A company that builds small positioning axes for a large electronics manufacturer needs a 100 W AC servo motor with a pinion on its shaft. Its supply contract is reopened every year and the motor's maker may change, so the motor must drop into the present axis with no change to plate, gear wheel or drive.

The axis runs all shift and reverses often, so the pinion may have no play on the shaft. After a power cut the axis must know its position without a homing run. It is level and may turn freely when unpowered. Fitters change motor, cables or pinion with hand tools, and reach the mounting screws only from behind. The motor is also used without the pinion, so its shaft end is standard.

| Item | Target or limit |
|---|---|
| Torque | 0.32 N m continuous at 3000 rpm; 1.12 N m peak |
| Top speed | 6000 rpm |
| Drive | 220 V, 1.3 A continuous, 4.7 A peak, up to 500 Hz |
| Position | absolute, 23 bits a turn, turns counted unpowered; 5 V, RS-485, 3.6 V battery in the cable |
| Mounting | aluminium plate; 40 mm square flange, pilot 30 h7 x 2.5 mm, two M4 on a 46 mm circle |
| Shaft end | 8 h6 x 25 mm, key 3 x 3 x 16 mm, M3 end thread |
| Pinion | module 0.6, 40 teeth, 20°; meets a wheel lying 16 to 26 mm ahead of the mounting face |
| Load on the shaft | 78 N across at the middle of the teeth, 54 N along the axis, for 20,000 h at 3000 rpm |
| Room | 90 mm behind the mounting face, 36 mm ahead; 23 mm to each side of the axis, but 40 mm on the plug side, cables not counted |
| Mass | 600 g |
| Surroundings | air to 40 °C; IP67 with plugs on, shaft opening excepted |
| Volume | 100,000 a year |

The designer's answer:

**What the teeth ask of the shaft**

The pitch radius is 12 mm, so 0.32 N m puts 27 N on the teeth, and 1.12 N m puts 93 N there, or 99 N with the 20° pressure angle. That peak is above the 78 N continuous load, so I size the shaft for both. Power is 0.32 x 314 = 100 W. Direct drive does it, without a reducer.

The pinion's middle lies 21.25 mm ahead of the mounting face. With bearing centres at 4 and 58.9 mm behind it, 78 N gives 114 N on the front bearing and 36 N on the rear one. I take a 698 (8 x 19 x 6) in front and a 626 (6 x 19 x 6) behind.

One bearing must hold the shaft lengthwise. Fixing the front one would put the whole motor's length between it and the encoder. I fix the rear one, only 6.3 mm from the code disc. A tapped plate, 2.5 mm thick, clamps its outer ring. The front bearing slides against a 25 N wave washer, so the rear one sees 54 + 25 = 79 N of thrust. Its equivalent load is about 143 N, and a catalogue rating of about 2.34 kN gives roughly 24,000 h at 3000 rpm. The front one, with 114 N against about 2.2 kN, reaches about 40,000 h.

The shaft is C45, turned, hardened and ground. Its most stressed section is the relief groove at the front bearing, 7.6 mm across: 1,900 N mm over 43 mm³ is 44 MPa, and 56 MPa at peak torque. With the torsion added, and tripled for the notch, that's about 180 MPa, under the 250 MPa or so that C45 bears in rotating bending.

**A 37 mm core in a 40 mm square**

The mounting screws are reached from behind, so two opposite corners carry grooves of 3.75 mm radius along the whole body behind the flange, which pass the 7 mm head of an M4 cap screw. The other two corners hold M3 tie screws. A core 37 mm across then leaves 1.5 mm of wall at the flats and 0.75 mm under the grooves.

A die-cast can would need draft: 50 mm at 1.5° is 1.3 mm a side, more than that web. So the housing is a 6063-T6 extrusion, bored in one setting, between two A380 die-cast brackets with turned seats.

A shrink fit of core in housing is out too. Over 100 K aluminium outgrows steel by 37 x 11e-6 x 100 = 0.04 mm, so the fit would have to start tighter than that, and the thin webs would take the strain. I leave 0.03 mm and bond it. The potting also fills the leads' window and keys the stator against turning.

The drive's 500 Hz at 6000 rpm allows ten poles. Twelve teeth with one coil each go well with them.

A one-piece core would need a winding nozzle inside a 21.2 mm bore. Twelve loose segments would put twelve joints in the bore. I use a twelve-tooth star inside a separate yoke ring. Each coil is wound on a spindle, on its own bobbin of two PPS ends and two film liners, and pushed onto its tooth from outside. The yoke closes over them, 0.03 mm tight across the star, because a gap at the teeth's ends costs torque. At 160 °C it has grown 34 x 12e-6 x 140 = 0.057 mm and slides on.

The stack is 86 sheets of 0.35 mm M270-35A, 30.1 mm long. Each coil has 57 turns of 0.3 mm wire, and four in series make about 4.6 ohms. Copper loss at 1.3 A is 3 x 1.3² x 4.6 = 23 W cold, and about 30 W hot. It leaves through the flange, so the continuous rating depends on the metal plate.

The rotor carries two rows of ten magnets, 2 mm thick in the middle and 1.3 mm at the edges, under an aramid band. The air gap is 0.25 mm. Ten poles and twelve slots cog every 6°, so the rows stand 3° apart. Brass rings at both ends are drilled for balance.

**A pinion without play that still comes off**

A key alone rattles on every reversal. A pressed pinion has no play, but pressing a new one on in the field would push far more than 54 N through the rear bearing. I use a slit taper bush in the C45 pinion. Four M3 screws at 0.4 N m pull about 2.7 kN together and wedge the bush onto the shaft with about 13 kN. At a friction of 0.15 and 4 mm radius, less what closes the slit, that holds roughly 7 N m, six times the peak. Its 3° half-angle locks by itself, so the pinion has two jacking threads, and two of its own screws push it off the cone, while the bush stays on the shaft. The standard key runs through both.

**Twenty-three bits and a count of turns**

A magnet on the axis would be shorter, but it gives one period a turn, to be divided eight million times. An optical disc with 1024 periods needs each divided by 8192, which is 23 bits. Two more tracks, of 1023 and 992 periods, tell which period it is.

A brass hub carries the disc, and a moulded base sets lamp, mask and board, with 0.5 mm between mask and disc. The disc has 0.2 mm of play on its hub, so it can be centred under a camera while the shaft turns. A ring magnet is to turn past magnetic latches, not in the model yet, that count turns on the battery.

**Plugs, leads and water**

Both plugs stand on one side, the power plug 7.5 mm above the axis and the encoder plug 4 mm below it, so the encoder's cable can bend past the power plug. Both cables leave forward. The earth pin is 1 mm longer and makes first.

Hoods, sockets and cover are moulded in glass-filled PBT. O-rings seal both housing joints, the cover, the power socket's window and both plugs, and a rubber bush seals each cable. The cover's cord is 1.5 mm, squeezed 0.4 mm, because a moulded bore scatters more than a turned one.

The power leads are short and cast into the potting, so they can't reach the rotor. The encoder's leads have a loop, so the cover comes off far enough to unplug them.

**Building it on the rotor**

At this volume laminations are stamped, brackets die-cast and plastics moulded. Bearings and rear bracket go onto the finished rotor, which stands in a nest with an anvil under the bare shaft end. The potted stator is lowered over it on a guide, against the magnets' pull, and the front bracket follows.

The bush is pushed on next, and that push runs through the shaft into the anvil and spares the bearings. The work is then turned over for tie screws, encoder and cover. Plugs and pinion come off in the field; the potted power socket does not.

**Holding it against the brief**

- Torque: to be tested. I estimate about 0.32 N m at 1.3 A and 1.13 N m at 4.7 A, which is almost no margin. If the test falls short, the stack must grow into the 12.5 mm left behind.
- Top speed and drive: 6000 rpm needs 500 Hz, and the winding then makes 0.32 / 1.3 / √3 x 628 = 89 V of the 220 V. Met on paper at light load; the inductive drop at full current must still be worked out.
- Position: to be tested. The disc allows 23 bits by count, and the plug has contacts for 5 V, RS-485 and battery, but the board's chips aren't drawn. They must be chosen before release to suit the present drive's protocol, which the buyer has yet to give.
- Mounting, shaft end and rear access: met, with a 29.99 x 2.5 mm pilot (30 h7 allows 29.979 to 30), two 4.5 mm holes on 46 mm, a 7.995 x 25 mm shaft end (8 h6 allows 7.991 to 8) with its 3 x 3 x 16 mm key and M3 thread, and 7.5 mm grooves for 7 mm heads.
- Pinion: met. Full teeth lie from 14.8 to 27.7 mm ahead of the face, and the wheel needs 16 to 26 mm; there is no play, and it comes off with a hexagon key.
- Load and life: fatigue life is met by calculation, 24,000 h at the rear bearing against 20,000 h. The grease's life in this heat isn't shown, and must be worked out with the bearings' maker. The 99 N at peak torque must stay brief.
- Room: met, with 77.5 of 90 mm behind, 32 of 36 mm ahead over the screw heads, 34.2 of 40 mm on the plug side and 20.1 of 23 mm elsewhere.
- Mass: met, at an estimated 520 g of 600 g: 450 g for the motor, 70 g for pinion, bush and plugs.
- IP67: to be tested.
- Air at 40 °C: to be tested. I expect 75 to 91 °C at the encoder board. A connector of 1 mm pitch would be smaller, but the usual ones are good for 85 °C, 6 °C too little. So header and plug have 1.25 mm pitch and are rated for 105 °C, which leaves 14 °C. They stand 3.4 mm high in the 4.1 mm between board and cover. The lamp and the board's chips are ordered for 105 °C too.
- Volume: to be tested at the first run. The processes suit 100,000 a year, though star, yoke and rotor sheets each have a die of their own, and the dies of star and yoke must be matched.

One more trade-off: the liners are plain PET, good for about 130 °C, while wire and resin are class F. I estimate about 105 °C in the winding, still to be tested, and the film sets its limit.

design.py (build123d, millimetres) builds the pieces and their assembly, and ends with product, the parts list, where each made piece names the folder of its shop programs. Its other words: bodies: what moves as one, the first standing still; joins: how the copies of a body hold; joints: a tree, each at 0 in the pose drawn; cables: drawn only; order: each copy with the way it comes from, and how far; show: about six seconds of the product at work; yearly: how many are made in a year; spec: the ratings, loads, sizes and flows of such a product; drives: what moves each axis; tools: tool points with their payload; tolerances: datums, sizes and fits that matter, by piece. Part 1 of 3:

FILE: design.py
"""100 W AC servo motor, 40 mm flange, 10 poles and 12 slots, with a 23-bit absolute encoder and a pinion."""

import functools
import math

from build123d import *


# The shaft lies along x and points to -x. A size that ends in _AT is measured along x from the mounting face.
# Pieces on the shaft's axis are built along their own z, with their x toward the plugs and their y up.

# Body
SQUARE = 40
AXIS_HEIGHT = SQUARE / 2
CORNER_R = 0.8
GROOVE_R = 3.75  # the corner grooves pass an M4 cap screw's head
LIP_R = 0.5
FLANGE_T = 5
HOUSING_END_AT = 55.5
COVER_AT = 60
BODY_LENGTH = 77.5
LEAD_IN = 0.3
EDGE_BREAK = 0.3  # round the mounting face and the shaft's opening
CAST_DRAFT = 1.5
CORE_DRAFT = 4
CAST_FILLET, RIB_FILLET = 0.8, 0.6
MOULD_DRAFT = 0.6
M2, M2_5, M3 = 2, 2.5, 3
M2_CLEAR, M2_5_CLEAR, M3_CLEAR = 2.3, 2.7, 3.4
PITCH = {M2: 0.4, M2_5: 0.45, M3: 0.5}
DRILL_POINT = 0.3  # height of a drill's point over its diameter

# Mounting face of the 40 mm servo frame: 30 h7 pilot, two M4 screws on a 46 circle
PILOT_D = 29.99
PILOT_H = 2.5
MOUNT_PCD = 46
MOUNT_D = 4.5
MOUNT_ANGLES = (135, 315)
MOUNT_OFFSET = MOUNT_PCD / 2 * math.cos(math.radians(45))

# Spigots, their seals and the tie screws
SPIGOT_H = 3
SPIGOT_PLAY = 0.02
COVER_PLAY = 0.2  # in the moulded cover, which its O-ring centres
CORD = 1
SEAL_DEPTH = 0.8
SEAL_WIDE = 1.3
SEAL_LAND = 0.7
SEAL_MIDDLE = SEAL_LAND + SEAL_WIDE / 2
COVER_CORD, COVER_SEAL_DEPTH, COVER_SEAL_WIDE = 1.5, 1.1, 2  # squeezed 0.4, which outlasts the scatter of a moulded bore
COVER_SPIGOT_H = 2 * SEAL_LAND + COVER_SEAL_WIDE
COVER_LEAD_IN = (0.45, 0.8)  # across and along
FRONT_BORE = 36.4
COVER_BORE = 35.6
TIE_OFFSET = 15.8
TIE_PLACES = [(TIE_OFFSET, TIE_OFFSET), (-TIE_OFFSET, -TIE_OFFSET)]
TIE_LENGTH = 60
TIE_WASHER = (3.1, 5.6, 1)  # DIN 7980, pressed flat

# Bearings as bore, outside and width, with the outside of the inner ring
FRONT_BEARING, FRONT_INNER_RING = (8, 19, 6), 11.5  # 698
REAR_BEARING, REAR_INNER_RING = (6, 19, 6), 10.2  # 626; it takes the thrust, and lasts 24,000 h at the rated loads and speed
BALL_SHARE = 0.28  # a ball's diameter over outside less bore
SEAT_PLAY = 0.01  # H7 in the brackets
SEAT_TIGHT = 0.005  # k5 on the shaft
WAVE_WASHER = (15.3, 18.6, 0.25)
WAVE_HIGH = 1.3  # drawn 0.3 into the bearing; it stands 1.9 when free, and presses with 25 N
FRONT_BEARING_AT = 1
REAR_BEARING_AT = 55.9
REAR_FACE_AT = REAR_BEARING_AT + REAR_BEARING[2]
BEARING_PROUD = 0.25  # of the rear bracket's hub, so that the retainer clamps even the narrowest ring of ISO 492

# Inside of the brackets
SHAFT_GAP_D = 8.6
FRONT_HUB_D = 22.5
FRONT_RIM_D = 32
FRONT_FLOOR = 2.5
FRONT_RIBS = 4
RIB_T = 1.8
REAR_HUB_D = 22.5
REAR_HUB_AT = REAR_BEARING_AT + BEARING_PROUD
REAR_RIM_D, REAR_POCKET_D = 33.2, 32.1
REAR_FLOOR_AT = 59.9
REAR_LIP_D = 11
REAR_RIB_W = 4.6  # at the root
BASE_PILOT_D, BASE_PILOT_H = 14, 1.6
EARTH_R, EARTH_ANGLE = 13.3, 315
EARTH_WASHER = (2.2, 4.5, 0.3)  # DIN 6798 A, pressed flat
EARTH_TAG_T, EARTH_TAG_EYE = 0.3, 7.9
EARTH_NUT = (4, 1.6)  # ISO 4032 M2: across flats, and height
EARTH_SCREW_LENGTH = 10
RETAINER_T = 2.5
RETAINER_HOLE = 15
RETAINER_D = 20.8
RETAINER_SCREW_R = 11.8
RETAINER_EAR_R = 3
RETAINER_ANGLES = (60, 240)

# Stator: a star of twelve teeth inside a yoke ring
SLOTS = 12
SHEET_T = 0.35  # with its bonding varnish
SHEETS = 86
STACK = SHEETS * SHEET_T  # baked under pressure, and held within 0.2 by a sheet more or less
STACK_AT = 13.7
STACK_END_AT = STACK_AT + STACK
STATOR_D = 37
STATOR_BORE = 21.2
STATOR_PLAY = 0.03  # for the adhesive, which holds hot and cold and spares the housing's thin webs a shrink fit
YOKE_BORE = 33.4
TOOTH_W = 3.2
TOOTH_SEAT_R = 17.07
TOOTH_PLAY = 0.02  # on each flank of a tooth in its seat
YOKE_TIGHT = 0.03  # across the star: the yoke is shrunk on, so that the flux crosses no gap at the teeth's ends
TOOTH_END_R = TOOTH_SEAT_R + YOKE_TIGHT / 2
SHOE_R = 11.5
SHOE_W = 3.8
BRIDGE_T = SHEET_T  # thin and long, so that the bridges between the shoes saturate and pass little flux
BRIDGE_ANGLE = 8
DIE_R = 0.2

# Bobbins: two insulators bonded into the ends of two liners, wound on a spindle and pushed onto a tooth
BOBBIN_PLAY = (0.05, 0.4)  # across and along the tooth
BOBBIN_W, BOBBIN_LENGTH = TOOTH_W + BOBBIN_PLAY[0], STACK + BOBBIN_PLAY[1]  # inside
BOBBIN_AT = STACK_END_AT - BOBBIN_LENGTH / 2
WINDOW_R = 16.1  # the winding lies between the shoe and this radius
LINER_T = 0.125
LINER_BEND_R = LINER_T
LINER_LAP = 1.5  # on each saddle, up to a ledge
LINER_LIP = 2.9  # how far the inner lip reaches from the tooth's middle
LINER_FLAP = 4.7  # folded over the wound coil, so that two films lie between neighbours
FLAP_GAP = 0.02  # to the slot's middle
SADDLE_H = 2.2
SADDLE_R = 0.6
CHEEK_H = 4.3
CHEEK_T = 0.9
INNER_CHEEK_W = 5.5
OUTER_CHEEK_W = 3  # passes the seats in the yoke, which goes on from the front
PIN_BLOCK_T, PIN_BLOCK_W = 2, 6.2
GATE_SIZE, GATE_STUB = 0.8, 0.5  # of the insulators' gates; the stub at its highest
FRONT_GATE = (WINDOW_R + CHEEK_T / 2, 0, CHEEK_H)  # on the outer cheek's end, so that the yoke slides past the stub
REAR_GATE = (WINDOW_R + PIN_BLOCK_T / 3, PIN_BLOCK_W / 2, LINER_LAP - GATE_SIZE / 2)  # on the pin block's flank, away from the housing's bore
WIRE_D, TURNS = 0.3, 57  # grade 2, 0.352 over the enamel at most: six layers hold 59 turns; 4.6 ohms a phase
COIL_GAP = 0.02
COIL_BUILD = (1.2, 2)  # at the shoe, and at its highest
WRAP_D, WRAP_H = 1.3, 0.6
WRAP_NOTCH = (1.6, 0.9)
PIN_D, PIN_LENGTH, PIN_COLLAR_D = 0.6, 4.3, 1.2
PIN_R, PIN_PITCH = 17, 4
PIN_FLOOR = 1.6
PIN_TIGHT = 0.04  # of all pins in their mouldings; the knurl that holds them isn't drawn
PIN_COLLAR_H = 0.3

# Connection board and potting
RING_BOARD_D, RING_BOARD_BORE = 36.6, 21.6
RING_BOARD_AT = STACK_END_AT + CHEEK_H
BOARD_T = 1
PIN_HOLE = 0.9
LEAD_PAD_R = 12.4
LEAD_PAD_ANGLES = {"U": -25, "V": 57, "W": 80}
POTTING_AT, POTTING_END_AT = 8.3, 52.2
POTTING_BORE = 21.3
RESIN_GAP = 0.05
EARTH_PAD_D, EARTH_PAD_ANGLES = 32, (300, 360)  # resin that carries the earth's nut and tag up to the rear bracket

# Rotor: warm, it gives about 0.32 N m at 1.3 A and 1.13 N m at 4.7 A in this stator
POLES = 10
CORE_D = 16.5
CORE_BORE = 9
CORE_TIGHT = 0.03
CORE_BAND = [-0.025, 0.02]  # under and over, on the punched bore, whose grip carries the whole torque
NIB_W, NIB_H = 0.4, 0.3
MAGNET_T, MAGNET_EDGE = 2, 1.3
MAGNET_LENGTH = 15
MAGNET_ANGLE = 32.4
SKEW = 3  # between the two rows, half a cogging period
BAND_T = 0.1
BALANCE_D, BALANCE_T = 20, 2
BALANCE_HOLE, BALANCE_PCD = 1.8, 14.5

# Shaft of the 40 mm servo frame: 8 h6 with a 3 x 3 key of form DIN 6885 A, and an M3 centre hole
SHAFT_D = 7.995
SHAFT_OUT = 25
KEY_W, KEY_LENGTH, KEYWAY_DEPTH = 3, 16, 1.8
KEY_CHAMFER = 0.2
KEY_AT = -16
KEY_ANGLE = 30
END_THREAD = 6
COLLAR_D = 10.5
NECK_D = 8
NECK_AT = 46.2
STUB_D = 5
STUB_AT = REAR_FACE_AT - 0.2
SHAFT_END_AT = 67
STUB_THREAD = 5.4
CENTRE_SINK = 0.3  # the tapped ends serve as centres
RELIEF_W, RELIEF_DEPTH = 1, 0.2  # at the ground shoulders

# Pinion and its taper bush
MODULE, TEETH, PRESSURE_ANGLE = 0.6, 40, 20
BACKLASH = 0.04
PINION_D = MODULE * (TEETH + 2)
PINION_AT = -29
PINION_LENGTH = 22.5
FACE_WIDTH = 15.5
TOOTH_CHAMFER = 1.3
PINION_HUB_D = 22
PINION_EDGE = 0.5
CLAMP_PCD = 15
CLAMP_ANGLES = [45 + 90 * k for k in range(4)]  # from the key
CLAMP_LENGTH = 20
JACK_ANGLES, JACK_THREAD = (90, 270), 6  # two of the screws, moved to these holes, press the bush out
RECESS_D, RECESS_DEPTH = 20.2, 8
PINION_BORE = 9.1
HUB_KEYWAY_W, HUB_KEYWAY_TO = 3.05, 5.45
TAPER = 3  # half the cone's angle
BUSH_CONE_D, BUSH_CONE_LENGTH = 10.4, 10.5
BUSH_FLANGE_D, BUSH_FLANGE_T = 20, 7
BUSH_DRAW = 0.8  # the gap that the screws draw across
BUSH_BORE, BUSH_KEYWAY_W = 7.98, 3.2  # the keyway parts the cone, which springs onto the shaft
BUSH_SLIT = 1  # parts the flange
BUSH_BALANCE_D = 3.3  # opposite the key, it makes up for slit and keyways within 0.1 g mm
BUSH_RELIEF_D, BUSH_RELIEF = 8.1, 2  # frees the stiff flange and the cone's root from the shaft

# Encoder
BASE_AT = COVER_AT + COVER_SPIGOT_H
BASE_D, BASE_T = 33.8, 2
BASE_PLAY = 0.2  # round the pilot, but for three flats that centre the base on it
BASE_SCREW_ANGLES = (0, 180)
HEAD_HOLE = 5  # for the heads of the retainer's and the earth's screws
POST_R, POST_D = 14.4, 4.3
POST_ANGLES = (30, 150, 270)
PEG_R, PEG_ANGLES = 15, (120, 290)  # two pegs set the board's sensor over the mask
PEG_D, PEG_H, PEG_POST_D, PEG_HOLE = 1.2, 1.4, 2.6, 1.25
TRACK_R = 10.5
LAMP_D, LAMP_H = 3, 2.5
HOLDER_SIZE = (6, 7.4)
LAMP_Z, MASK_Z = 1.1, 3.8  # above the base's underside
HOLDER_SLIT = 2
LAMP_PADS = [(-0.9, 15.4), (0.9, 15.4)]
MASK_SIDE, MASK_T = 4, 0.5
MASK_POCKET = 0.4
DISC_AT = 68.2
DISC_D, DISC_T = 24, 0.7
DISC_PLAY = 0.2  # room to centre its tracks within 0.003 on the turning shaft
HUB_NOSE_D = 8.5
HUB_FLANGE_D, HUB_FLANGE_T = 14, 1
HUB_PILOT_D = 8
HUB_WEB = 1.2
HUB_HEAD_D, HUB_HEAD_DEPTH = 5, 1.4
GLUE_GAP, MOULDED_GLUE_GAP = 0.05, 0.15
COUNT_MAGNET_D, COUNT_MAGNET_T = 12, 1
HUB_LENGTH = DISC_AT + DISC_T + COUNT_MAGNET_T - REAR_FACE_AT
HUB_BORE_DEPTH = HUB_LENGTH - HUB_HEAD_DEPTH - HUB_WEB
ENCODER_BOARD_AT = 70.4
ENCODER_BOARD_D = 34
BOARD_HOLE = 2.2
LAMP_PAD_HOLE = 0.7
HEADER_SIZE = (7.5, 13.5, 3.4)  # Molex PicoBlade, 7 ways, side entry, with its plug and solder tabs
HEADER_X = 6.25
HEADER_PITCH = 1.25

# Encoder cover
COVER_LENGTH = BODY_LENGTH - COVER_AT
COVER_FLOOR = 2
COVER_FLOOR_R = 1.5
COVER_DRAFT = 1  # inside
CORING_D = 2.3  # thins the corners that have no screw
HEAD_POCKET_D, HEAD_POCKET_DEPTH = 6.4, 14
COVER_SCREW = (17.3, 10.4)  # turned four times about the axis
COVER_PLACES = [tuple(Vector(*COVER_SCREW).rotate(Axis.Z, 90 * k))[:2] for k in range(4)]
COVER_PEG = (-COVER_SCREW[0], COVER_SCREW[1])  # lets the cover on one way only
COVER_PEG_D, COVER_PEG_H, COVER_PEG_HOLE = 2, 2.6, 3
HEAD_NOTCH_W, HEAD_NOTCH_DEPTH = 4.4, 2
COVER_SCREW_LENGTH = 18
RECESS_W, RECESS_LENGTH, RECESS_STEP = 6, 9.5, 0.5
LABEL_FIELD = (20, 14)  # on the rear face
PRY_NOTCH = (2.5, 0.5, 1)  # width, depth and length, in the floor of the upper groove

# Plugs. Each is built about its contacts, with its z away from the motor and its y down.
SOCKET_T = 3.7
SOCKET_INSET = 0.1
PLUG_R, PLUG_EDGE_R = 1.4, 0.5
PLUG_NOTCH_W = 4.6
PLUG_PRY = (4.6, 0.6, 0.6)  # length, depth and height of a notch in the power hood's rim
SHROUD_T, SHROUD_KEY, SHROUD_PLAY = 0.85, 2.8, 0.2
SHROUD_LEAD_IN, MOUTH_LEAD_IN = 0.4, 0.2  # with the play, they gather a plug from 0.7 aside
CONTACT_OUT, CONTACT_FLOOR, CONTACT_TAIL = 2.6, 2.4, 1.5  # above, in and under the socket
CONTACT_LENGTH = CONTACT_OUT + CONTACT_FLOOR + CONTACT_TAIL
EARTH_LEAD = 1  # the earth's pin is so much longer, and makes first
CONTACT_COLLAR = 0.3  # over the pin's diameter
HOOD_TOP = 1.8
HOOD_SEAT_Z, SEAT_GLUE_GAP = 5.2, 0.1  # from this height up, the receptacle is bonded in a keyed seat
INSERT_D, INSERT_LENGTH, INSERT_ROOM = 3, 3, 0.5
POWER_AT, POWER_UP = 47.2, 7.5
POWER_BLOCKS = [(-14.5, -9, 12.6), (-11.2, 2.3, 21), (0.8, 4.1, 17), (0.8, 7, 12.4)]  # from x, to x, width
POWER_HEIGHT = 10.5
POWER_SCREWS = [(-3.9, -7.7), (-3.9, 7.7)]
POWER_SCREW_LENGTH, POWER_SCREW_SEAT = 12, 8.8
POWER_NECK = 4.3
POWER_SHROUD_D, POWER_SHROUD_H, POWER_PIN_D, POWER_PIN_R = 9.5, 3.8, 0.8, 2.7
POWER_PINS = [tuple(Vector(POWER_PIN_R, 0).rotate(Axis.Z, 60 * k - 150))[:2] for k in range(6)]  # earth, W, V, U and two idle brake contacts
BARRIER_T, BARRIER_H = 0.8, 1.5  # ribs between the contacts give over 4 of creepage
POWER_POCKETS = ((-8.2, 6.2), (3.2, 5.4), 8.6)  # middle, size and depth
POWER_CORING = ((0.3, 7.6), 2.4, 7.5)  # middle, diameter and depth
POWER_GRIP = ((-9.3, 0), (7, 4), 1.2)
SOCKET_SCREWS = [(-8.2, -4.5), (-1.2, 18)]
SOCKET_SEAT, SOCKET_THREAD = 1.5, 3.1
SOCKET_FOOT_W, SOCKET_FOOT_T = 6.4, 3
SOCKET_POCKET = ((-10, 3), (5, 5), 2)  # middle, size and depth
WINDOW_D, SOCKET_PILOT_D, SOCKET_PILOT_H = 8.8, 8.7, 1.6
WINDOW_SEAT_D, WINDOW_SEAT = 10.2, 1.25  # squeezes an O-ring round the pilot, so that the seal needs no force from the screws
ENCODER_AT, ENCODER_UP = 72.1, -4
ENCODER_BLOCKS = [(-5.4, 5.4, 17)]
ENCODER_HEIGHT = 9
ENCODER_SCREWS = [(-2.8, -6), (2.8, 6)]
ENCODER_SCREW_LENGTH, ENCODER_SCREW_SEAT = 10, 6.9
ENCODER_NECK = 1.3
ENCODER_SHROUD_D, ENCODER_SHROUD_H, ENCODER_PIN_D, ENCODER_PIN_R = 6, 2.8, 0.5, 1.35
ENCODER_PINS = [(0, 0), *(tuple(Vector(ENCODER_PIN_R, 0).rotate(Axis.Z, 30 + 60 * k))[:2] for k in range(6))]
ENCODER_POCKETS = ((2.5, -5.6), 3.2, 7)  # middle, diameter and depth
ENCODER_WINDOW_D = 4.4
SOCKET_FLAT = (2.4, 1.2)  # from the middle, and height

# Cable glands and cables
CABLE_D = 6
GLAND_Z = 2.2  # above the socket's face
GLAND_COLLAR_D = 8.9
COLLAR_RELIEF = 0.2  # where it overhangs the socket
GLAND_THREAD, GLAND_PITCH, GLAND_THREAD_LENGTH = 8, 0.5, 4.4
GLAND_RUN_OUT = 1.2  # the threads are cut, for want of an unscrewing mould
GLAND_BORE = 6.2
CORE_WAY_D, CORE_WAY_Z = 3.8, 3.1
JACKET_STOP = 1
CAP_D, CAP_LENGTH, CAP_END = 9.9, 6.5, 0.9
CAP_GAP = 0.6
CAP_MOUTH_D, CAP_MOUTH = 8.1, 1.2  # passes the thread's run-out
CAP_THREAD = 4.7
CABLE_SEAL_D, CABLE_SEAL_LENGTH = 7.2, 1.9
FERRULE_T, FERRULE_LENGTH, FERRULE_FLANGE_D = 0.25, 5, 7.3  # swaged its own thickness into the jacket, and trapped under the cap
POWER_LEAD_D, SIGNAL_LEAD_D, LAMP_LEAD_D = 1.1, 0.6, 0.5
LOOP_R = 15  # of the encoder's spare lead, in the cover above its board
SIGNAL_LOOP_AT = 74.2  # between the board's screws and the cover's floor

# Labels, left blank
FILM_T = 0.1
NAMEPLATE, NAMEPLATE_R = (34, 27), 2
NAMEPLATE_AT, NAMEPLATE_Y = 29, 3.5
STICKER = (27, 16.5)
STICKER_AT, STICKER_Z = 28, 15.5
SLEEVE_T = 0.3
SLEEVE_Z = CABLE_D / 2 + SLEEVE_T + 0.1
SLEEVE_LINE = [(16.5, 48.5), (34.5, 63.5), (53, 77.5)]
TAG_AT, TAG_LOOP = 14.5, 3
TAG_FLAT, TAG_CURL, TAG_RISE = 9, 6.5, 3.5
TAG_ACROSS = (3.5, 6)
SEAL_LABEL = (5.6, 8.6)
REAR_LABEL_MARGIN = 0.5


# Shapes that several pieces share

def slope(degrees):
    return math.tan(math.radians(degrees))


def polar(radius, degrees):
    return radius * math.cos(math.radians(degrees)), radius * math.sin(math.radians(degrees))


def half_section(*corners):
    """The half section of a turned piece, from (diameter, z) corners."""
    with BuildSketch(Plane.XZ) as section:
        with BuildLine():
            Polyline([(d / 2, z) for d, z in corners], close=True)
        make_face()
    return section.sketch


def ring(bore, outside, height):
    with BuildPart() as part:
        with BuildSketch():
            Circle(outside / 2)
            Circle(bore / 2, mode=Mode.SUBTRACT)
        extrude(amount=height)
    return part.part


def drafted_box(size, radius, height, edge_r=0):
    """A block with round corners that narrows from z = 0 toward that height."""
    lean = abs(height) * slope(MOULD_DRAFT)
    with BuildPart() as box:
        for z, inset in ((0, 0), (height, lean)):
            with BuildSketch(Plane.XY.offset(z)):
                RectangleRounded(size[0] - 2 * inset, size[1] - 2 * inset, radius - inset)
        loft(ruled=True)
        if edge_r:
            fillet(box.edges().group_by(Axis.Z)[-1], edge_r)
    return box.part


def tapped_hole(d, thread):
    """A blind hole down from z = 0: the thread, the tap drill beyond it and the drill's point."""
    core, drilled = d - PITCH[d], thread + 1.5 * PITCH[d]
    with BuildPart() as hole:
        revolve(half_section((0, 0), (d, 0), (d, -thread), (core, -thread), (core, -drilled), (0, -drilled - DRILL_POINT * core)), Axis.Z)
    return hole.part


def spigot_corners(bore, root, end, play=SPIGOT_PLAY, depth=SEAL_DEPTH, wide=SEAL_WIDE):
    """The outside of a spigot with its O-ring groove, from its root to its chamfered end."""
    d, way = bore - play, math.copysign(1, end - root)
    near, far, floor = root + way * SEAL_LAND, root + way * (SEAL_LAND + wide), bore - 2 * depth
    return [(d, root), (d, near), (floor, near), (floor, far), (d, far), (d, end - way * LEAD_IN), (d - 2 * LEAD_IN, end)]


def body_outline(z=0, inset=0):
    """The 40 square with its two corner grooves."""
    half, reach = SQUARE / 2 - inset, 4 * GROOVE_R
    middle = MOUNT_OFFSET - GROOVE_R + reach / 2
    with BuildSketch() as outline:
        RectangleRounded(2 * half, 2 * half, CORNER_R)
        with Locations((-middle, middle), (middle, -middle)):
            RectangleRounded(reach + 2 * inset, reach + 2 * inset, GROOVE_R + inset, mode=Mode.SUBTRACT)
        fillet([v for v in outline.vertices() if v.X * v.Y < 0 and max(abs(v.X), abs(v.Y)) > half - 0.01], LIP_R)
    return Pos(0, 0, z) * outline.sketch


def cored_pocket(hub_d, rim_d, floor, mouth):
    """The ring-shaped room between a bracket's hub and its spigot, with draft and a rounded floor."""
    lean = 2 * abs(mouth - floor) * slope(CORE_DRAFT)
    with BuildPart() as pocket:
        revolve(half_section((hub_d, mouth), (rim_d, mouth), (rim_d - lean, floor), (hub_d + lean, floor)), Axis.Z)
        fillet(pocket.edges().filter_by_position(Axis.Z, floor - 0.01, floor + 0.01).filter_by(GeomType.CIRCLE), CAST_FILLET)
    return pocket.part


# Frame

POST_PLACES = [polar(POST_R, angle) for angle in POST_ANGLES]
BASE_SCREW_PLACES = [polar(POST_R, angle) for angle in BASE_SCREW_ANGLES]
PEG_PLACES = [polar(PEG_R, angle) for angle in PEG_ANGLES]
RETAINER_PLACES = [polar(RETAINER_SCREW_R, angle) for angle in RETAINER_ANGLES]
EARTH_PLACE = polar(EARTH_R, EARTH_ANGLE)


def front_pocket():
    """The front bracket's core, less its ribs."""
    mouth = FLANGE_T + SPIGOT_H
    with BuildPart() as pocket:
        add(cored_pocket(FRONT_HUB_D, FRONT_RIM_D, FRONT_FLOOR, mouth))
        with BuildSketch(Plane.XY.offset(FRONT_FLOOR - 1)):
            with PolarLocations(FRONT_RIM_D / 2, FRONT_RIBS, start_angle=45):
                Rectangle(FRONT_RIM_D / 2, RIB_T + 0.6)
        extrude(amount=mouth - FRONT_FLOOR, taper=CORE_DRAFT, mode=Mode.SUBTRACT)
        flanks = pocket.faces().filter_by(GeomType.PLANE).filter_by(Axis.Z, reverse=True)
        fillet([edge for edge in flanks.edges() if edge.center().Z < mouth - 1.5], RIB_FILLET)
    return pocket.part


def make_front_bracket():
    end, seat = FLANGE_T + SPIGOT_H, FRONT_BEARING[1] + SEAT_PLAY
    with BuildPart() as bracket:
        with BuildSketch(Plane.XY.offset(FLANGE_T)):
            RectangleRounded(SQUARE, SQUARE, CORNER_R)
        extrude(amount=-FLANGE_T, taper=CAST_DRAFT)
        chamfer(bracket.edges().group_by(Axis.Z)[0], EDGE_BREAK)
        revolve(half_section((0, -PILOT_H), (PILOT_D - 2 * LEAD_IN, -PILOT_H), (PILOT_D, LEAD_IN - PILOT_H), (PILOT_D, FLANGE_T),
                             *spigot_corners(FRONT_BORE, FLANGE_T, end), (0, end)), Axis.Z)
        add(front_pocket(), mode=Mode.SUBTRACT)
        revolve(half_section((0, -PILOT_H), (SHAFT_GAP_D + 2 * EDGE_BREAK, -PILOT_H), (SHAFT_GAP_D, EDGE_BREAK - PILOT_H), (SHAFT_GAP_D, 0),
                             (seat, 0), (seat, end - LEAD_IN), (seat + 2 * LEAD_IN, end), (0, end)), Axis.Z, mode=Mode.SUBTRACT)
        with Locations([(*polar(MOUNT_PCD / 2, angle), FLANGE_T) for angle in MOUNT_ANGLES]):
            CounterSinkHole(MOUNT_D / 2, MOUNT_D / 2 + LEAD_IN, counter_sink_angle=90)
        with Locations(TIE_PLACES):
            Hole(M3 / 2)  # tapped for the tie screws
    return bracket.part


def plug_face(at, up, out=0):
    """A plane on the plug side of a piece on the axis: x along the motor, z outward."""
    return Plane(origin=(SQUARE / 2 + out, up, at), x_dir=(0, 0, 1), z_dir=(1, 0, 0))


def make_housing():
    length, shoulder = HOUSING_END_AT - FLANGE_T, STACK_AT - FLANGE_T
    with BuildPart() as housing:
        extrude(body_outline(), amount=length)
        with Locations(TIE_PLACES):
            Hole(M3_CLEAR / 2)
        revolve(half_section((0, 0), (FRONT_BORE + 2 * LEAD_IN, 0), (FRONT_BORE, LEAD_IN), (FRONT_BORE, shoulder), (STATOR_D, shoulder),
                             (STATOR_D, length - LEAD_IN), (STATOR_D + 2 * LEAD_IN, length), (0, length)), Axis.Z, mode=Mode.SUBTRACT)
        socket = plug_face(POWER_AT - FLANGE_T, POWER_UP)
        with BuildSketch(socket):
            Circle(WINDOW_D / 2)  # for the leads
        extrude(amount=-SQUARE / 4, mode=Mode.SUBTRACT)
        with Locations(socket):
            CounterSinkHole(WINDOW_SEAT_D / 2, WINDOW_SEAT_D / 2 + LEAD_IN, WINDOW_SEAT, 90)
        with Locations(socket), Locations(SOCKET_SCREWS):
            add(tapped_hole(M2, SOCKET_THREAD), mode=Mode.SUBTRACT)
    return housing.part


def rear_pocket(stock=0):
    """The rear bracket's core, less the ribs that the retainer's and the earth's screws pass. stock: what is faced off the hub."""
    floor, hub = REAR_FLOOR_AT - HOUSING_END_AT, REAR_HUB_AT - HOUSING_END_AT
    lean = 2 * stock * slope(CORE_DRAFT)
    with BuildPart() as pocket:
        add(cored_pocket(REAR_HUB_D - lean, REAR_POCKET_D + lean, floor, hub - stock))
        for angle in (*RETAINER_ANGLES, EARTH_ANGLE):
            with BuildSketch(Plane.YZ.rotated((0, 0, angle))):
                with Locations((0, floor)):
                    Trapezoid(REAR_RIB_W, floor, 90 - CORE_DRAFT, rotation=180, align=(Align.CENTER, Align.MIN))
            extrude(amount=STATOR_D / 2, mode=Mode.SUBTRACT)
        flanks = pocket.faces().filter_by(GeomType.PLANE).filter_by(Axis.Z, reverse=True)
        fillet([edge for edge in flanks.edges() if edge.center().Z > hub + 0.01], RIB_FILLET)
    return pocket.part


def make_rear_bracket():
    plate, base, hub, lip = (at - HOUSING_END_AT for at in (COVER_AT, BASE_AT, REAR_HUB_AT, REAR_FACE_AT))
    pilot, seat = base + BASE_PILOT_H, REAR_BEARING[1] + SEAT_PLAY
    with BuildPart() as bracket:
        loft([body_outline(), body_outline(plate, plate * slope(CAST_DRAFT))], ruled=True)
        revolve(half_section((0, -SPIGOT_H), *reversed(spigot_corners(STATOR_D, 0, -SPIGOT_H)),
                             *spigot_corners(COVER_BORE, plate, base, COVER_PLAY, COVER_SEAL_DEPTH, COVER_SEAL_WIDE),
                             (BASE_PILOT_D, base), (BASE_PILOT_D, pilot - LEAD_IN), (BASE_PILOT_D - 2 * LEAD_IN, pilot), (0, pilot)), Axis.Z)
        add(rear_pocket(), mode=Mode.SUBTRACT)
        revolve(half_section((0, -SPIGOT_H), (REAR_RIM_D, -SPIGOT_H), (REAR_RIM_D, hub), (seat + 2 * LEAD_IN, hub), (seat, hub + LEAD_IN), (seat, lip),
                             (REAR_LIP_D, lip), (REAR_LIP_D, pilot), (0, pilot)), Axis.Z, mode=Mode.SUBTRACT)
        with Locations(TIE_PLACES):
            Hole(M3_CLEAR / 2)
        with Locations(COVER_PLACES):
            Hole(M2 / 2)
        with Locations([(*place, base) for place in POST_PLACES + BASE_SCREW_PLACES]):
            Hole(M2 / 2, BASE_AT - REAR_FLOOR_AT + 2 * PITCH[M2])
        with Locations(*RETAINER_PLACES, EARTH_PLACE):
            Hole(M2_CLEAR / 2)
        with Locations((*COVER_PEG, plate)):
            Hole(M2_CLEAR / 2, COVER_PEG_HOLE)
    return bracket.part


def make_bearing_retainer():
    lean = math.degrees(math.acos((RETAINER_D / 2 - RETAINER_EAR_R) / RETAINER_SCREW_R))  # where the flanks touch ring and ears
    (x0, y0), (x1, y1) = polar(RETAINER_D / 2, lean), polar(RETAINER_EAR_R, lean)
    x1 += RETAINER_SCREW_R
    with BuildPart() as retainer:
        with BuildSketch():
            with BuildLine():
                ThreePointArc((x1, -y1), (RETAINER_SCREW_R + RETAINER_EAR_R, 0), (x1, y1))
                Line((x1, y1), (x0, y0))
                Line((x1, -y1), (x0, -y0))
                mirror(about=Plane.YZ)
                ThreePointArc((x0, y0), (0, RETAINER_D / 2), (-x0, y0))
                ThreePointArc((x0, -y0), (0, -RETAINER_D / 2), (-x0, -y0))
            make_face()
            Circle(RETAINER_HOLE / 2, mode=Mode.SUBTRACT)
            with PolarLocations(RETAINER_SCREW_R, 2):
                Circle(M2 / 2, mode=Mode.SUBTRACT)
        extrude(amount=RETAINER_T)
    return retainer.part


# Stator

def make_tooth_lamination():
    bridge_r, step = STATOR_BORE / 2 + BRIDGE_T, 360 / SLOTS
    side = [polar(bridge_r, (step - BRIDGE_ANGLE) / 2), (SHOE_R, SHOE_W / 2), (SHOE_R, TOOTH_W / 2), (TOOTH_END_R, TOOTH_W / 2)]
    tooth = [(x, -y) for x, y in side] + side[::-1]
    with BuildPart() as lamination:
        with BuildSketch() as star:
            Polygon(*[Vector(corner).rotate(Axis.Z, step * k) for k in range(SLOTS) for corner in tooth], align=None)
            fillet([v for v in star.vertices() if math.hypot(v.X, v.Y) > TOOTH_END_R], DIE_R)
            Circle(STATOR_BORE / 2, mode=Mode.SUBTRACT)
        extrude(amount=SHEET_T)
    return lamination.part


def make_yoke_lamination():
    with BuildPart() as lamination:
        with BuildSketch():
            Circle((STATOR_D - STATOR_PLAY) / 2)
            Circle(YOKE_BORE / 2, mode=Mode.SUBTRACT)
            with PolarLocations(TOOTH_SEAT_R - 1, SLOTS):
                RectangleRounded(2, TOOTH_W + 2 * TOOTH_PLAY, DIE_R, mode=Mode.SUBTRACT)  # seats the teeth's ends
        extrude(amount=SHEET_T)
    return lamination.part


HALF_SLOT = 180 / SLOTS
FLAP_ROOT = WINDOW_R * slope(HALF_SLOT) - FLAP_GAP  # from the tooth's middle


def make_slot_liner():
    """A sleeve of film round one side of a coil: an inner lip, the tooth's flank, a back toward the yoke, and a flap toward the next coil."""
    flank, t = BOBBIN_W / 2, LINER_T
    root = Vector(WINDOW_R, FLAP_ROOT)
    tip = root - Vector(polar(LINER_FLAP, HALF_SLOT))
    outside = [(SHOE_R, flank), (WINDOW_R, flank), root]
    inside = [root - Vector(t, t * slope(45 + HALF_SLOT / 2)), (WINDOW_R - t, flank + t), (SHOE_R + t, flank + t)]
    with BuildPart() as liner:
        with BuildSketch() as sleeve:
            Polygon((SHOE_R, LINER_LIP), *outside, tip, tip + Vector(polar(t, HALF_SLOT - 90)), *inside, (SHOE_R + t, LINER_LIP), align=None)
            for corners, radius in ((inside, LINER_BEND_R), (outside, LINER_BEND_R + t)):
                fillet([sleeve.vertices().sort_by_distance(corner)[0] for corner in corners], radius)
        extrude(amount=BOBBIN_LENGTH / 2 + LINER_LAP, both=True)
    return liner.part


def insulator(outer_t, outer_w):
    """A saddle on a tooth's end between two cheeks, with x along the tooth. The liners lie on its flanks."""
    with BuildPart() as part:
        with BuildSketch(Plane.YZ.offset(SHOE_R - RESIN_GAP)) as saddle:
            with Locations((0, LINER_LAP)):
                Rectangle(BOBBIN_W + 2 * LINER_T, SADDLE_H - LINER_LAP, align=(Align.CENTER, Align.MIN))
            fillet(saddle.vertices().group_by(Axis.Y)[-1], SADDLE_R)
            Rectangle(BOBBIN_W, LINER_LAP, align=(Align.CENTER, Align.MIN))
        extrude(amount=WINDOW_R - SHOE_R + 2 * RESIN_GAP)
        with BuildSketch(Plane.XY.offset(LINER_LAP)) as cheeks:
            with Locations((SHOE_R - CHEEK_T / 2, 0)):
                Rectangle(CHEEK_T, INNER_CHEEK_W)
            with Locations((WINDOW_R + outer_t / 2, 0)):
                Rectangle(outer_t, outer_w)
        for height in (CHEEK_H - LINER_LAP, -LINER_LAP):
            extrude(cheeks.sketch, amount=height, taper=MOULD_DRAFT)
    return part.part


@functools.cache
def make_front_insulator():
    return insulator(CHEEK_T, OUTER_CHEEK_W)


PIN_PLACES = [(PIN_R, -PIN_PITCH / 2), (PIN_R, PIN_PITCH / 2)]


@functools.cache
def make_rear_insulator():
    width, depth = WRAP_NOTCH
    with BuildPart() as part:
        add(insulator(PIN_BLOCK_T, PIN_BLOCK_W))
        with BuildSketch(Plane.XY.offset(CHEEK_H)):
            with Locations([(x, y + math.copysign(width / 2, y)) for x, y in PIN_PLACES]):
                Rectangle(2 * PIN_BLOCK_T, 2 * width)  # steps for the wire's wraps
        extrude(amount=-depth, mode=Mode.SUBTRACT)
        with BuildSketch(Plane.XY.offset(PIN_FLOOR)):
            with Locations(PIN_PLACES):
                Circle((PIN_D - PIN_TIGHT) / 2)
        extrude(amount=CHEEK_H, mode=Mode.SUBTRACT)
    return part.part


COIL_CORE = (BOBBIN_W + 2 * (LINER_T + COIL_GAP), BOBBIN_LENGTH + 2 * SADDLE_H)
COIL_RADII = (SHOE_R + LINER_T + COIL_GAP, WINDOW_R - LINER_T - COIL_GAP)


def coil_body(radii, grown=0):
    """A coil's outside between two radii: it rises with the slot until its last layer."""
    (width, length), (low, high) = COIL_CORE, COIL_BUILD
    knee = COIL_RADII[0] + (high - low) / slope(HALF_SLOT)
    with BuildPart() as body:
        for radius in (radii[0], knee, radii[1]):
            build = high - max(knee - radius, 0) * slope(HALF_SLOT) + grown
            with BuildSketch(Plane.YZ.offset(radius)):
                RectangleRounded(width + 2 * build, length + 2 * build, SADDLE_R + build)
        loft(ruled=True)
    return body.part


@functools.cache
def make_coil():
    """The turns on one bobbin, drawn as their envelope, with both ends wrapped on the pins."""
    with BuildPart() as coil:
        add(coil_body(COIL_RADII))
        with BuildSketch(Plane.YZ.offset(COIL_RADII[0])):
            RectangleRounded(*COIL_CORE, SADDLE_R)
        extrude(amount=COIL_RADII[1] - COIL_RADII[0], mode=Mode.SUBTRACT)
        with BuildSketch(Plane.XY.offset(BOBBIN_LENGTH / 2 + CHEEK_H - WRAP_NOTCH[1])):
            with Locations(PIN_PLACES):
                Circle(WRAP_D / 2)
                Rectangle(PIN_R - COIL_RADII[1] + 0.5, WIRE_D, align=(Align.MAX, Align.CENTER))
                Circle(PIN_D / 2, mode=Mode.SUBTRACT)
        extrude(amount=WRAP_H)
    return coil.part


def pin(d, length, collar_d, collar_z):
    with BuildPart() as part:
        with BuildSketch():
            Circle(d / 2)
        extrude(amount=length)
        chamfer(part.edges().filter_by(GeomType.CIRCLE), d / 5)
        with BuildSketch(Plane.XY.offset(collar_z)):
            Circle(collar_d / 2)
        extrude(amount=PIN_COLLAR_H)
    return part.part


def make_coil_pin():
    return pin(PIN_D, PIN_LENGTH, PIN_COLLAR_D, CHEEK_H - PIN_FLOOR - PIN_COLLAR_H)


LEAD_PADS = {phase: polar(LEAD_PAD_R, angle) for phase, angle in LEAD_PAD_ANGLES.items()}
TOOTH_ANGLES = [360 / SLOTS * k for k in range(SLOTS)]
ALL_PIN_PLACES = [tuple(Vector(place).rotate(Axis.Z, angle))[:2] for angle in TOOTH_ANGLES for place in PIN_PLACES]


def make_connection_board():
    with BuildPart() as board:
        with BuildSketch():
            Circle(RING_BOARD_D / 2)
            Circle(RING_BOARD_BORE / 2, mode=Mode.SUBTRACT)
            with Locations(ALL_PIN_PLACES + list(LEAD_PADS.values())):
                Circle(PIN_HOLE / 2, mode=Mode.SUBTRACT)
        extrude(amount=BOARD_T)
    return board.part


EARTH_TAG_AT = REAR_HUB_AT - EARTH_TAG_T
EARTH_EYE_ANGLE = EARTH_ANGLE + 2 * math.degrees(math.asin(EARTH_TAG_EYE / 2 / EARTH_R))
TAIL_Z = -CONTACT_FLOOR - CONTACT_TAIL


def power_lead_ways():
    """The points and headings of earth, W, V and U, about the motor's axis: from a contact's tail through the window to the tag or the board."""
    def in_window(x, y, z, *heading):
        return (x, POWER_UP + y, POWER_AT + z), heading

    def round_axis(radius, angle, at, outward, onward, aft):
        return (*polar(radius, angle), at), Vector(outward, onward, aft).rotate(Axis.Z, angle)

    def pad(phase, onward):
        return round_axis(LEAD_PAD_R, LEAD_PAD_ANGLES[phase], RING_BOARD_AT + BOARD_T, 0, onward, -2)

    earth, w, v, u = (in_window(SQUARE / 2 + SOCKET_T + TAIL_Z, -y, x, -1, 0, aft) for (x, y), aft in zip(POWER_PINS, (0.9, 0.2, 0, 0)))
    return [[earth, in_window(18.1, 0.1, 0.6, -0.4, -0.1, 1), in_window(15.6, -0.1, 3.7, -1, -0.1, 0.35), round_axis(13, 13, 51.3, -0.2, -1, 0.05),
             round_axis(EARTH_R, EARTH_EYE_ANGLE, EARTH_TAG_AT, 0, 0, 1)],
            [w, in_window(15.3, 2.5, 2.7, -1, 0, 0.6), round_axis(15.3, 55, 51, -0.2, 1, 0), round_axis(13.2, 70, 51, -0.4, 1, -0.15), pad("W", 1)],
            [v, in_window(15.8, 1.2, 3.2, -1, 0, 0.35), round_axis(13.4, 44, 51.1, -0.6, 1, -0.1), pad("V", 1)],
            [u, in_window(16.9, -1.6, 2.9, -1, -0.3, 0.25), round_axis(15.2, 2, 50.3, -0.2, -1, 0), round_axis(13.3, -15, 50.6, -0.5, -1, -0.1), pad("U", -1)]]


def lead_room(way):
    """What one of those leads keeps free of resin."""
    with BuildPart() as room:
        with BuildLine() as line:
            for (start, leaving), (end, arriving) in zip(way, way[1:]):
                start, end = Vector(start), Vector(end)
                reach = (end - start).length / 3
                Bezier(start, start + Vector(leaving).normalized() * reach, end - Vector(arriving).normalized() * reach, end)
        with BuildSketch(Plane(origin=way[0][0], z_dir=way[0][1])):
            Circle(POWER_LEAD_D / 2 + RESIN_GAP)
        sweep(path=line.line)
    return room.part


def winding_room():
    """What one coil and its insulators, with the stubs of their gates, keep free of resin, about the middle of its bobbin."""
    end = BOBBIN_LENGTH / 2 + CHEEK_H
    with BuildPart() as room:
        add(coil_body((SHOE_R - RESIN_GAP / 2, WINDOW_R + RESIN_GAP / 2), RESIN_GAP))
        for inner, outer, wide, start, stop in ((SHOE_R - CHEEK_T, SHOE_R, INNER_CHEEK_W, -end, end), (WINDOW_R, WINDOW_R + CHEEK_T + RESIN_GAP, OUTER_CHEEK_W, -end, 0),
                                                (WINDOW_R - 1, WINDOW_R + PIN_BLOCK_T + RESIN_GAP, PIN_BLOCK_W, 0, end)):
            with BuildSketch(Plane.XY.offset(start)):
                with Locations(((inner + outer) / 2, 0)):
                    Rectangle(outer - inner, wide)
            extrude(amount=stop - start)
        with Locations(Rot(180, 0, 0) * Pos(0, 0, BOBBIN_LENGTH / 2) * Pos(FRONT_GATE)):
            Cylinder(GATE_SIZE / 2 + RESIN_GAP, 2 * GATE_STUB)
        with Locations(Pos(0, 0, BOBBIN_LENGTH / 2) * Pos(REAR_GATE)):
            Box(GATE_SIZE + 2 * RESIN_GAP, 2 * GATE_STUB, GATE_SIZE + 2 * RESIN_GAP)
    return room.part


def slot_resin():
    """The section of the resin between the liners and the yoke."""
    with BuildSketch() as section:
        Circle(YOKE_BORE / 2 - RESIN_GAP)
        with PolarLocations(WINDOW_R, SLOTS):
            Rectangle(YOKE_BORE / 4, TOOTH_W + 2 * RESIN_GAP, mode=Mode.SUBTRACT)
        with PolarLocations(WINDOW_R, SLOTS, start_angle=HALF_SLOT):
            Rectangle(YOKE_BORE / 4, TOOTH_W / 2, mode=Mode.SUBTRACT)
        RegularPolygon(WINDOW_R + RESIN_GAP, SLOTS, major_radius=False, rotation=HALF_SLOT, mode=Mode.SUBTRACT)
    return section.sketch

def make_potting():
    """Resin round the coils' heads, the board and the leads, with z = 0 on the mounting face. It fills the window, which keys the stator to the housing."""
    face, (first, last) = plug_face(POWER_AT, POWER_UP, SOCKET_T - CONTACT_FLOOR), EARTH_PAD_ANGLES
    with BuildPart() as resin:
        with BuildSketch(face):
            Circle(SOCKET_PILOT_D / 2 - SHROUD_T)
            with Locations(POWER_PINS):
                Circle(POWER_PIN_D / 2, mode=Mode.SUBTRACT)
        extrude(amount=CONTACT_FLOOR - SOCKET_T - SOCKET_PILOT_H)
        with BuildSketch(plug_face(POWER_AT, POWER_UP, -SOCKET_PILOT_H)):
            Circle(WINDOW_D / 2)
        extrude(amount=-SQUARE / 8)
        with Locations((0, 0, STACK_AT)):
            add(ring(POTTING_BORE, STATOR_D, STACK), mode=Mode.SUBTRACT)
        with Locations((0, 0, POTTING_AT)):
            add(ring(POTTING_BORE, FRONT_BORE, STACK_AT - POTTING_AT))
        with Locations((0, 0, STACK_END_AT)):
            add(ring(POTTING_BORE, STATOR_D, POTTING_END_AT - STACK_END_AT))
        with BuildSketch(Plane.XY.offset(BOBBIN_AT)):
            RegularPolygon(WINDOW_R + RESIN_GAP, SLOTS, major_radius=False, rotation=HALF_SLOT)
        extrude(amount=BOBBIN_LENGTH / 2 + LINER_LAP, both=True, mode=Mode.SUBTRACT)  # it also runs between the shoes, and soaks in between liners and turns
        with Locations((0, 0, BOBBIN_AT)), PolarLocations(0, SLOTS):
            add(winding_room(), mode=Mode.SUBTRACT)
        extrude(Pos(0, 0, STACK_AT) * slot_resin(), amount=STACK)
        with Locations((0, 0, RING_BOARD_AT)):
            add(ring(RING_BOARD_BORE, RING_BOARD_D, BOARD_T), mode=Mode.SUBTRACT)
        with BuildSketch(Plane.XY.offset(RING_BOARD_AT)):
            with Locations(ALL_PIN_PLACES):
                Circle(PIN_HOLE / 2)
        extrude(amount=PIN_FLOOR + PIN_LENGTH - CHEEK_H, mode=Mode.SUBTRACT)
        with BuildSketch(Plane.XZ.rotated((0, 0, first))):
            with Locations((RING_BOARD_BORE / 2, POTTING_END_AT)):
                Rectangle((EARTH_PAD_D - RING_BOARD_BORE) / 2, EARTH_TAG_AT - POTTING_END_AT, align=Align.MIN)
        revolve(axis=Axis.Z, revolution_arc=last - first)
        with Locations(Location((*EARTH_PLACE, EARTH_TAG_AT), (0, 0, EARTH_ANGLE + 90))):
            Hole(M2 / 2, EARTH_TAG_AT - POTTING_END_AT)
            add(Pos(0, 0, -EARTH_NUT[1]) * make_earth_nut(), mode=Mode.SUBTRACT)
        for way in power_lead_ways():
            add(lead_room(way), mode=Mode.SUBTRACT)
    return resin.part


# Rotor

def shaft_steps():
    """Each diameter of the shaft, with where it begins and ends."""
    bearing_end = FRONT_BEARING_AT + FRONT_BEARING[2]
    return [(SHAFT_D, -SHAFT_OUT, 0), (FRONT_BEARING[0] + SEAT_TIGHT, 0, bearing_end), (COLLAR_D, bearing_end, STACK_AT - BALANCE_T),
            (CORE_BORE + CORE_TIGHT, STACK_AT - BALANCE_T, NECK_AT), (NECK_D, NECK_AT, REAR_BEARING_AT),
            (REAR_BEARING[0] + SEAT_TIGHT, REAR_BEARING_AT, STUB_AT), (STUB_D - SEAT_PLAY, STUB_AT, SHAFT_END_AT)]


def shaft_reliefs():
    """The floor and the beginning of each relief groove."""
    _, front, _, core, _, rear, _ = shaft_steps()
    return [(d - 2 * RELIEF_DEPTH, start) for d, start in ((front[0], front[2] - RELIEF_W), core[:2], rear[:2])]


def make_shaft():
    steps = shaft_steps()
    lead_ins = [(SHAFT_D, -SHAFT_OUT), *((d, end) for d, _, end in (steps[3], steps[5], steps[6]))]
    with BuildPart() as shaft:
        revolve(half_section((0, -SHAFT_OUT), *((d, z) for d, *ends in steps for z in ends), (0, SHAFT_END_AT)), Axis.Z)
        chamfer([e for e in shaft.edges().filter_by(GeomType.CIRCLE)
                 if any(abs(e.radius - d / 2) < 0.001 and abs(e.arc_center.Z - z) < 0.001 for d, z in lead_ins)], LEAD_IN)
        for floor, start in shaft_reliefs():
            with Locations((0, 0, start)):
                add(ring(floor, COLLAR_D + 1, RELIEF_W), mode=Mode.SUBTRACT)
        with BuildSketch(Plane.YZ.offset(SHAFT_D / 2 - KEYWAY_DEPTH)):
            with Locations((0, KEY_AT)):
                SlotOverall(KEY_LENGTH, KEY_W, rotation=90)
        extrude(amount=KEY_W, mode=Mode.SUBTRACT)
        for end, d, depth in ((Location((0, 0, -SHAFT_OUT), (180, 0, 0)), M3, END_THREAD), (Location((0, 0, SHAFT_END_AT)), M2_5, STUB_THREAD)):
            with Locations(end):
                add(tapped_hole(d, depth), mode=Mode.SUBTRACT)
                Cone(d / 2, d / 2 + CENTRE_SINK, CENTRE_SINK, align=(Align.CENTER, Align.CENTER, Align.MAX), mode=Mode.SUBTRACT)
    return shaft.part


def make_rotor_lamination():
    with BuildPart() as lamination:
        with BuildSketch():
            Circle(CORE_D / 2)
            with PolarLocations(CORE_D / 2, POLES, start_angle=180 / POLES):
                Rectangle(2 * NIB_H, NIB_W)  # spaces the magnets
            Circle(CORE_BORE / 2, mode=Mode.SUBTRACT)
        extrude(amount=SHEET_T)
    return lamination.part


def make_magnet():
    """Thick in the middle and thin at the edges, for a nearly sinusoidal field."""
    seat, half = CORE_D / 2, MAGNET_ANGLE / 2
    with BuildPart() as magnet:
        with BuildSketch():
            with BuildLine():
                back = ThreePointArc(polar(seat, -half), (seat, 0), polar(seat, half))
                crown = ThreePointArc(polar(seat + MAGNET_EDGE, -half), (seat + MAGNET_T, 0), polar(seat + MAGNET_EDGE, half))
                Line(back @ 0, crown @ 0)
                Line(back @ 1, crown @ 1)
            make_face()
        extrude(amount=MAGNET_LENGTH)
    return magnet.part


def make_magnet_band():
    return ring(CORE_D + 2 * MAGNET_T, CORE_D + 2 * (MAGNET_T + BAND_T), 2 * MAGNET_LENGTH)


def make_balance_ring():
    with BuildPart() as balance:
        add(ring(CORE_BORE, BALANCE_D, BALANCE_T))
        with PolarLocations(BALANCE_PCD / 2, POLES):
            Hole(BALANCE_HOLE / 2)  # opened further or plugged to balance the rotor
    return balance.part


# Pinion

def gear_outline():
    """Involute teeth, with one tooth on +x."""
    pitch_r, step = MODULE * TEETH / 2, 360 / TEETH
    base_r, root_r, tip_r = pitch_r * math.cos(math.radians(PRESSURE_ANGLE)), pitch_r - 1.25 * MODULE, PINION_D / 2

    def half_angle(r):
        involute = lambda angle: math.tan(angle) - angle
        return math.degrees((math.pi * MODULE - 2 * BACKLASH) / 4 / pitch_r + involute(math.radians(PRESSURE_ANGLE)) - involute(math.acos(min(base_r / r, 1))))

    with BuildSketch() as outline:
        with BuildLine():
            for angle in (step * k for k in range(TEETH)):
                for side in (-1, 1):
                    ThreePointArc(*[polar(r, angle + side * half_angle(r)) for r in (root_r, pitch_r, tip_r)])
                Line(polar(tip_r, angle - half_angle(tip_r)), polar(tip_r, angle + half_angle(tip_r)))
                Line(polar(root_r, angle + half_angle(root_r)), polar(root_r, angle + step - half_angle(root_r)))
        make_face()
    return outline.sketch


def pinion_outside():
    """The turned blank, from its outer face to the hub's end."""
    chamfered = PINION_D - 2 * TOOTH_CHAMFER
    return [(chamfered, 0), (PINION_D, TOOTH_CHAMFER), (PINION_D, FACE_WIDTH - TOOTH_CHAMFER), (chamfered, FACE_WIDTH), (PINION_HUB_D, FACE_WIDTH),
            (PINION_HUB_D, PINION_LENGTH - PINION_EDGE), (PINION_HUB_D - 2 * PINION_EDGE, PINION_LENGTH)]


def pinion_inside():
    """Bore, taper and the recess for the bush's flange."""
    floor = PINION_LENGTH - RECESS_DEPTH
    mouth = BUSH_CONE_D - 2 * BUSH_DRAW * slope(TAPER)
    return [(PINION_BORE, 0), (PINION_BORE, floor - (mouth - PINION_BORE) / 2 / slope(TAPER)), (mouth, floor), (RECESS_D, floor), (RECESS_D, PINION_LENGTH)]


JACK_PLACES = [polar(CLAMP_PCD / 2, angle) for angle in JACK_ANGLES]


def make_pinion():
    with BuildPart() as pinion:
        extrude(gear_outline(), amount=FACE_WIDTH)
        with BuildSketch():
            Circle(PINION_HUB_D / 2)
        extrude(amount=PINION_LENGTH)
        revolve(half_section(*pinion_outside(), *reversed(pinion_inside())), Axis.Z, mode=Mode.INTERSECT)
        with Locations([polar(CLAMP_PCD / 2, angle) for angle in CLAMP_ANGLES]):
            Hole(M3_CLEAR / 2)
        with Locations([Location((*place, 0), (180, 0, 0)) for place in JACK_PLACES]):
            CounterBoreHole(M3 / 2, M3_CLEAR / 2, PINION_LENGTH - RECESS_DEPTH - JACK_THREAD)
        with BuildSketch():
            Rectangle(HUB_KEYWAY_TO, HUB_KEYWAY_W, align=(Align.MIN, Align.CENTER))
        extrude(amount=PINION_LENGTH, mode=Mode.SUBTRACT)
    return pinion.part


def bush_outside():
    """From the cone's tip, over the flange that begins at z = 0."""
    return [(BUSH_CONE_D - 2 * BUSH_CONE_LENGTH * slope(TAPER), -BUSH_CONE_LENGTH), (BUSH_CONE_D, 0), (BUSH_FLANGE_D - 2 * LEAD_IN, 0),
            (BUSH_FLANGE_D, LEAD_IN), (BUSH_FLANGE_D, BUSH_FLANGE_T)]


def bush_inside():
    """From the flange's back face: the relief, and the bore that grips."""
    return [(BUSH_RELIEF_D + 2 * LEAD_IN, BUSH_FLANGE_T), (BUSH_RELIEF_D, BUSH_FLANGE_T - LEAD_IN), (BUSH_RELIEF_D, -BUSH_RELIEF),
            (BUSH_BORE, -BUSH_RELIEF - LEAD_IN), (BUSH_BORE, -BUSH_CONE_LENGTH)]


def make_taper_bush():
    with BuildPart() as bush:
        revolve(half_section(*bush_outside(), *bush_inside()), Axis.Z)
        with Locations([polar(CLAMP_PCD / 2, angle) for angle in CLAMP_ANGLES]):
            Hole(M3 / 2)
        with Locations((-CLAMP_PCD / 2, 0)):
            Hole(BUSH_BALANCE_D / 2)
        with BuildSketch():
            Rectangle(HUB_KEYWAY_TO, BUSH_KEYWAY_W, align=(Align.MIN, Align.CENTER))
            Rectangle(BUSH_FLANGE_D, BUSH_SLIT, align=(Align.MIN, Align.CENTER))
        extrude(amount=BUSH_CONE_LENGTH, both=True, mode=Mode.SUBTRACT)
    return bush.part


def make_key():
    with BuildPart() as key:
        with BuildSketch():
            SlotOverall(KEY_LENGTH, KEY_W)
        extrude(amount=KEY_W)
        chamfer(key.faces().filter_by(Axis.Z).edges(), KEY_CHAMFER)
    return key.part


# Encoder

def hub_outside():
    disc = DISC_AT - REAR_FACE_AT
    return [(HUB_NOSE_D, 0), (HUB_NOSE_D, disc - HUB_FLANGE_T), (HUB_FLANGE_D, disc - HUB_FLANGE_T), (HUB_FLANGE_D, disc), (HUB_PILOT_D, disc),
            (HUB_PILOT_D, HUB_LENGTH - LEAD_IN), (HUB_PILOT_D - 2 * LEAD_IN, HUB_LENGTH)]


def make_encoder_hub():
    seat = HUB_LENGTH - HUB_HEAD_DEPTH
    with BuildPart() as hub:
        revolve(half_section(*hub_outside(), (HUB_HEAD_D, HUB_LENGTH), (HUB_HEAD_D, seat), (M2_5_CLEAR, seat), (M2_5_CLEAR, HUB_BORE_DEPTH),
                             (STUB_D, HUB_BORE_DEPTH), (STUB_D, LEAD_IN), (STUB_D + 2 * LEAD_IN, 0)), Axis.Z)
    return hub.part


def make_code_disc():
    return ring(HUB_PILOT_D + DISC_PLAY, DISC_D, DISC_T)


def make_count_magnet():
    return ring(HUB_PILOT_D + GLUE_GAP, COUNT_MAGNET_D, COUNT_MAGNET_T)


def make_encoder_base():
    height, top = ENCODER_BOARD_AT - BASE_AT, MASK_Z + MASK_POCKET
    with BuildPart() as base:
        with BuildSketch():
            Circle(BASE_D / 2)
        extrude(amount=BASE_T, taper=MOULD_DRAFT)
        for places, d in ((POST_PLACES, POST_D), (PEG_PLACES, PEG_POST_D)):
            with BuildSketch():
                with Locations(places):
                    Circle(d / 2)
            extrude(amount=height, taper=MOULD_DRAFT)
        with BuildSketch(Plane.XY.offset(height)):
            with Locations(PEG_PLACES):
                Circle(PEG_D / 2)
        extrude(amount=PEG_H)
        chamfer(base.edges().group_by(Axis.Z)[-1], LEAD_IN)
        with Locations((0, TRACK_R + (HOLDER_SIZE[1] - HOLDER_SIZE[0]) / 2)):
            add(drafted_box(HOLDER_SIZE, CORNER_R, top))  # holds lamp and mask under the disc's tracks
        with BuildSketch():
            Circle((BASE_PILOT_D + BASE_PLAY) / 2)
            RegularPolygon(BASE_PILOT_D / 2, 3, major_radius=False, rotation=POST_ANGLES[0], mode=Mode.INTERSECT)
            with Locations(BASE_SCREW_PLACES):
                Circle(M2_CLEAR / 2)
            with Locations(*RETAINER_PLACES, EARTH_PLACE):
                Circle(HEAD_HOLE / 2)
        extrude(amount=BASE_T, mode=Mode.SUBTRACT)
        with BuildSketch(Plane.XY.offset(MASK_Z)):
            with Locations((0, TRACK_R)):
                Rectangle(MASK_SIDE + GLUE_GAP, MASK_SIDE + GLUE_GAP)
        extrude(amount=MASK_POCKET, mode=Mode.SUBTRACT)
        with BuildSketch(Plane.XY.offset(LAMP_Z)):
            with Locations((0, TRACK_R)):
                Circle((LAMP_D + MOULDED_GLUE_GAP) / 2)
        extrude(amount=top, taper=-MOULD_DRAFT, mode=Mode.SUBTRACT)
        with BuildSketch(Plane.XY.offset(BASE_T)):
            with Locations((0, TRACK_R)):
                Rectangle(HOLDER_SLIT, BASE_D / 4, align=(Align.CENTER, Align.MIN))  # for the lamp's leads
        extrude(amount=top, taper=-MOULD_DRAFT, mode=Mode.SUBTRACT)
        with BuildSketch(Plane.XY.offset(height)):
            with Locations(POST_PLACES):
                Circle(BOARD_HOLE / 2)
        extrude(amount=-height, taper=-MOULD_DRAFT, mode=Mode.SUBTRACT)
    return base.part


def make_lamp():
    with BuildPart() as lamp:
        with BuildSketch():
            Circle(LAMP_D / 2)
        extrude(amount=LAMP_H)
        fillet(lamp.edges().sort_by(Axis.Z)[-1], LAMP_D / 3)
    return lamp.part


def make_index_mask():
    with BuildPart() as mask:
        with BuildSketch():
            Rectangle(MASK_SIDE, MASK_SIDE)
        extrude(amount=MASK_T)
    return mask.part
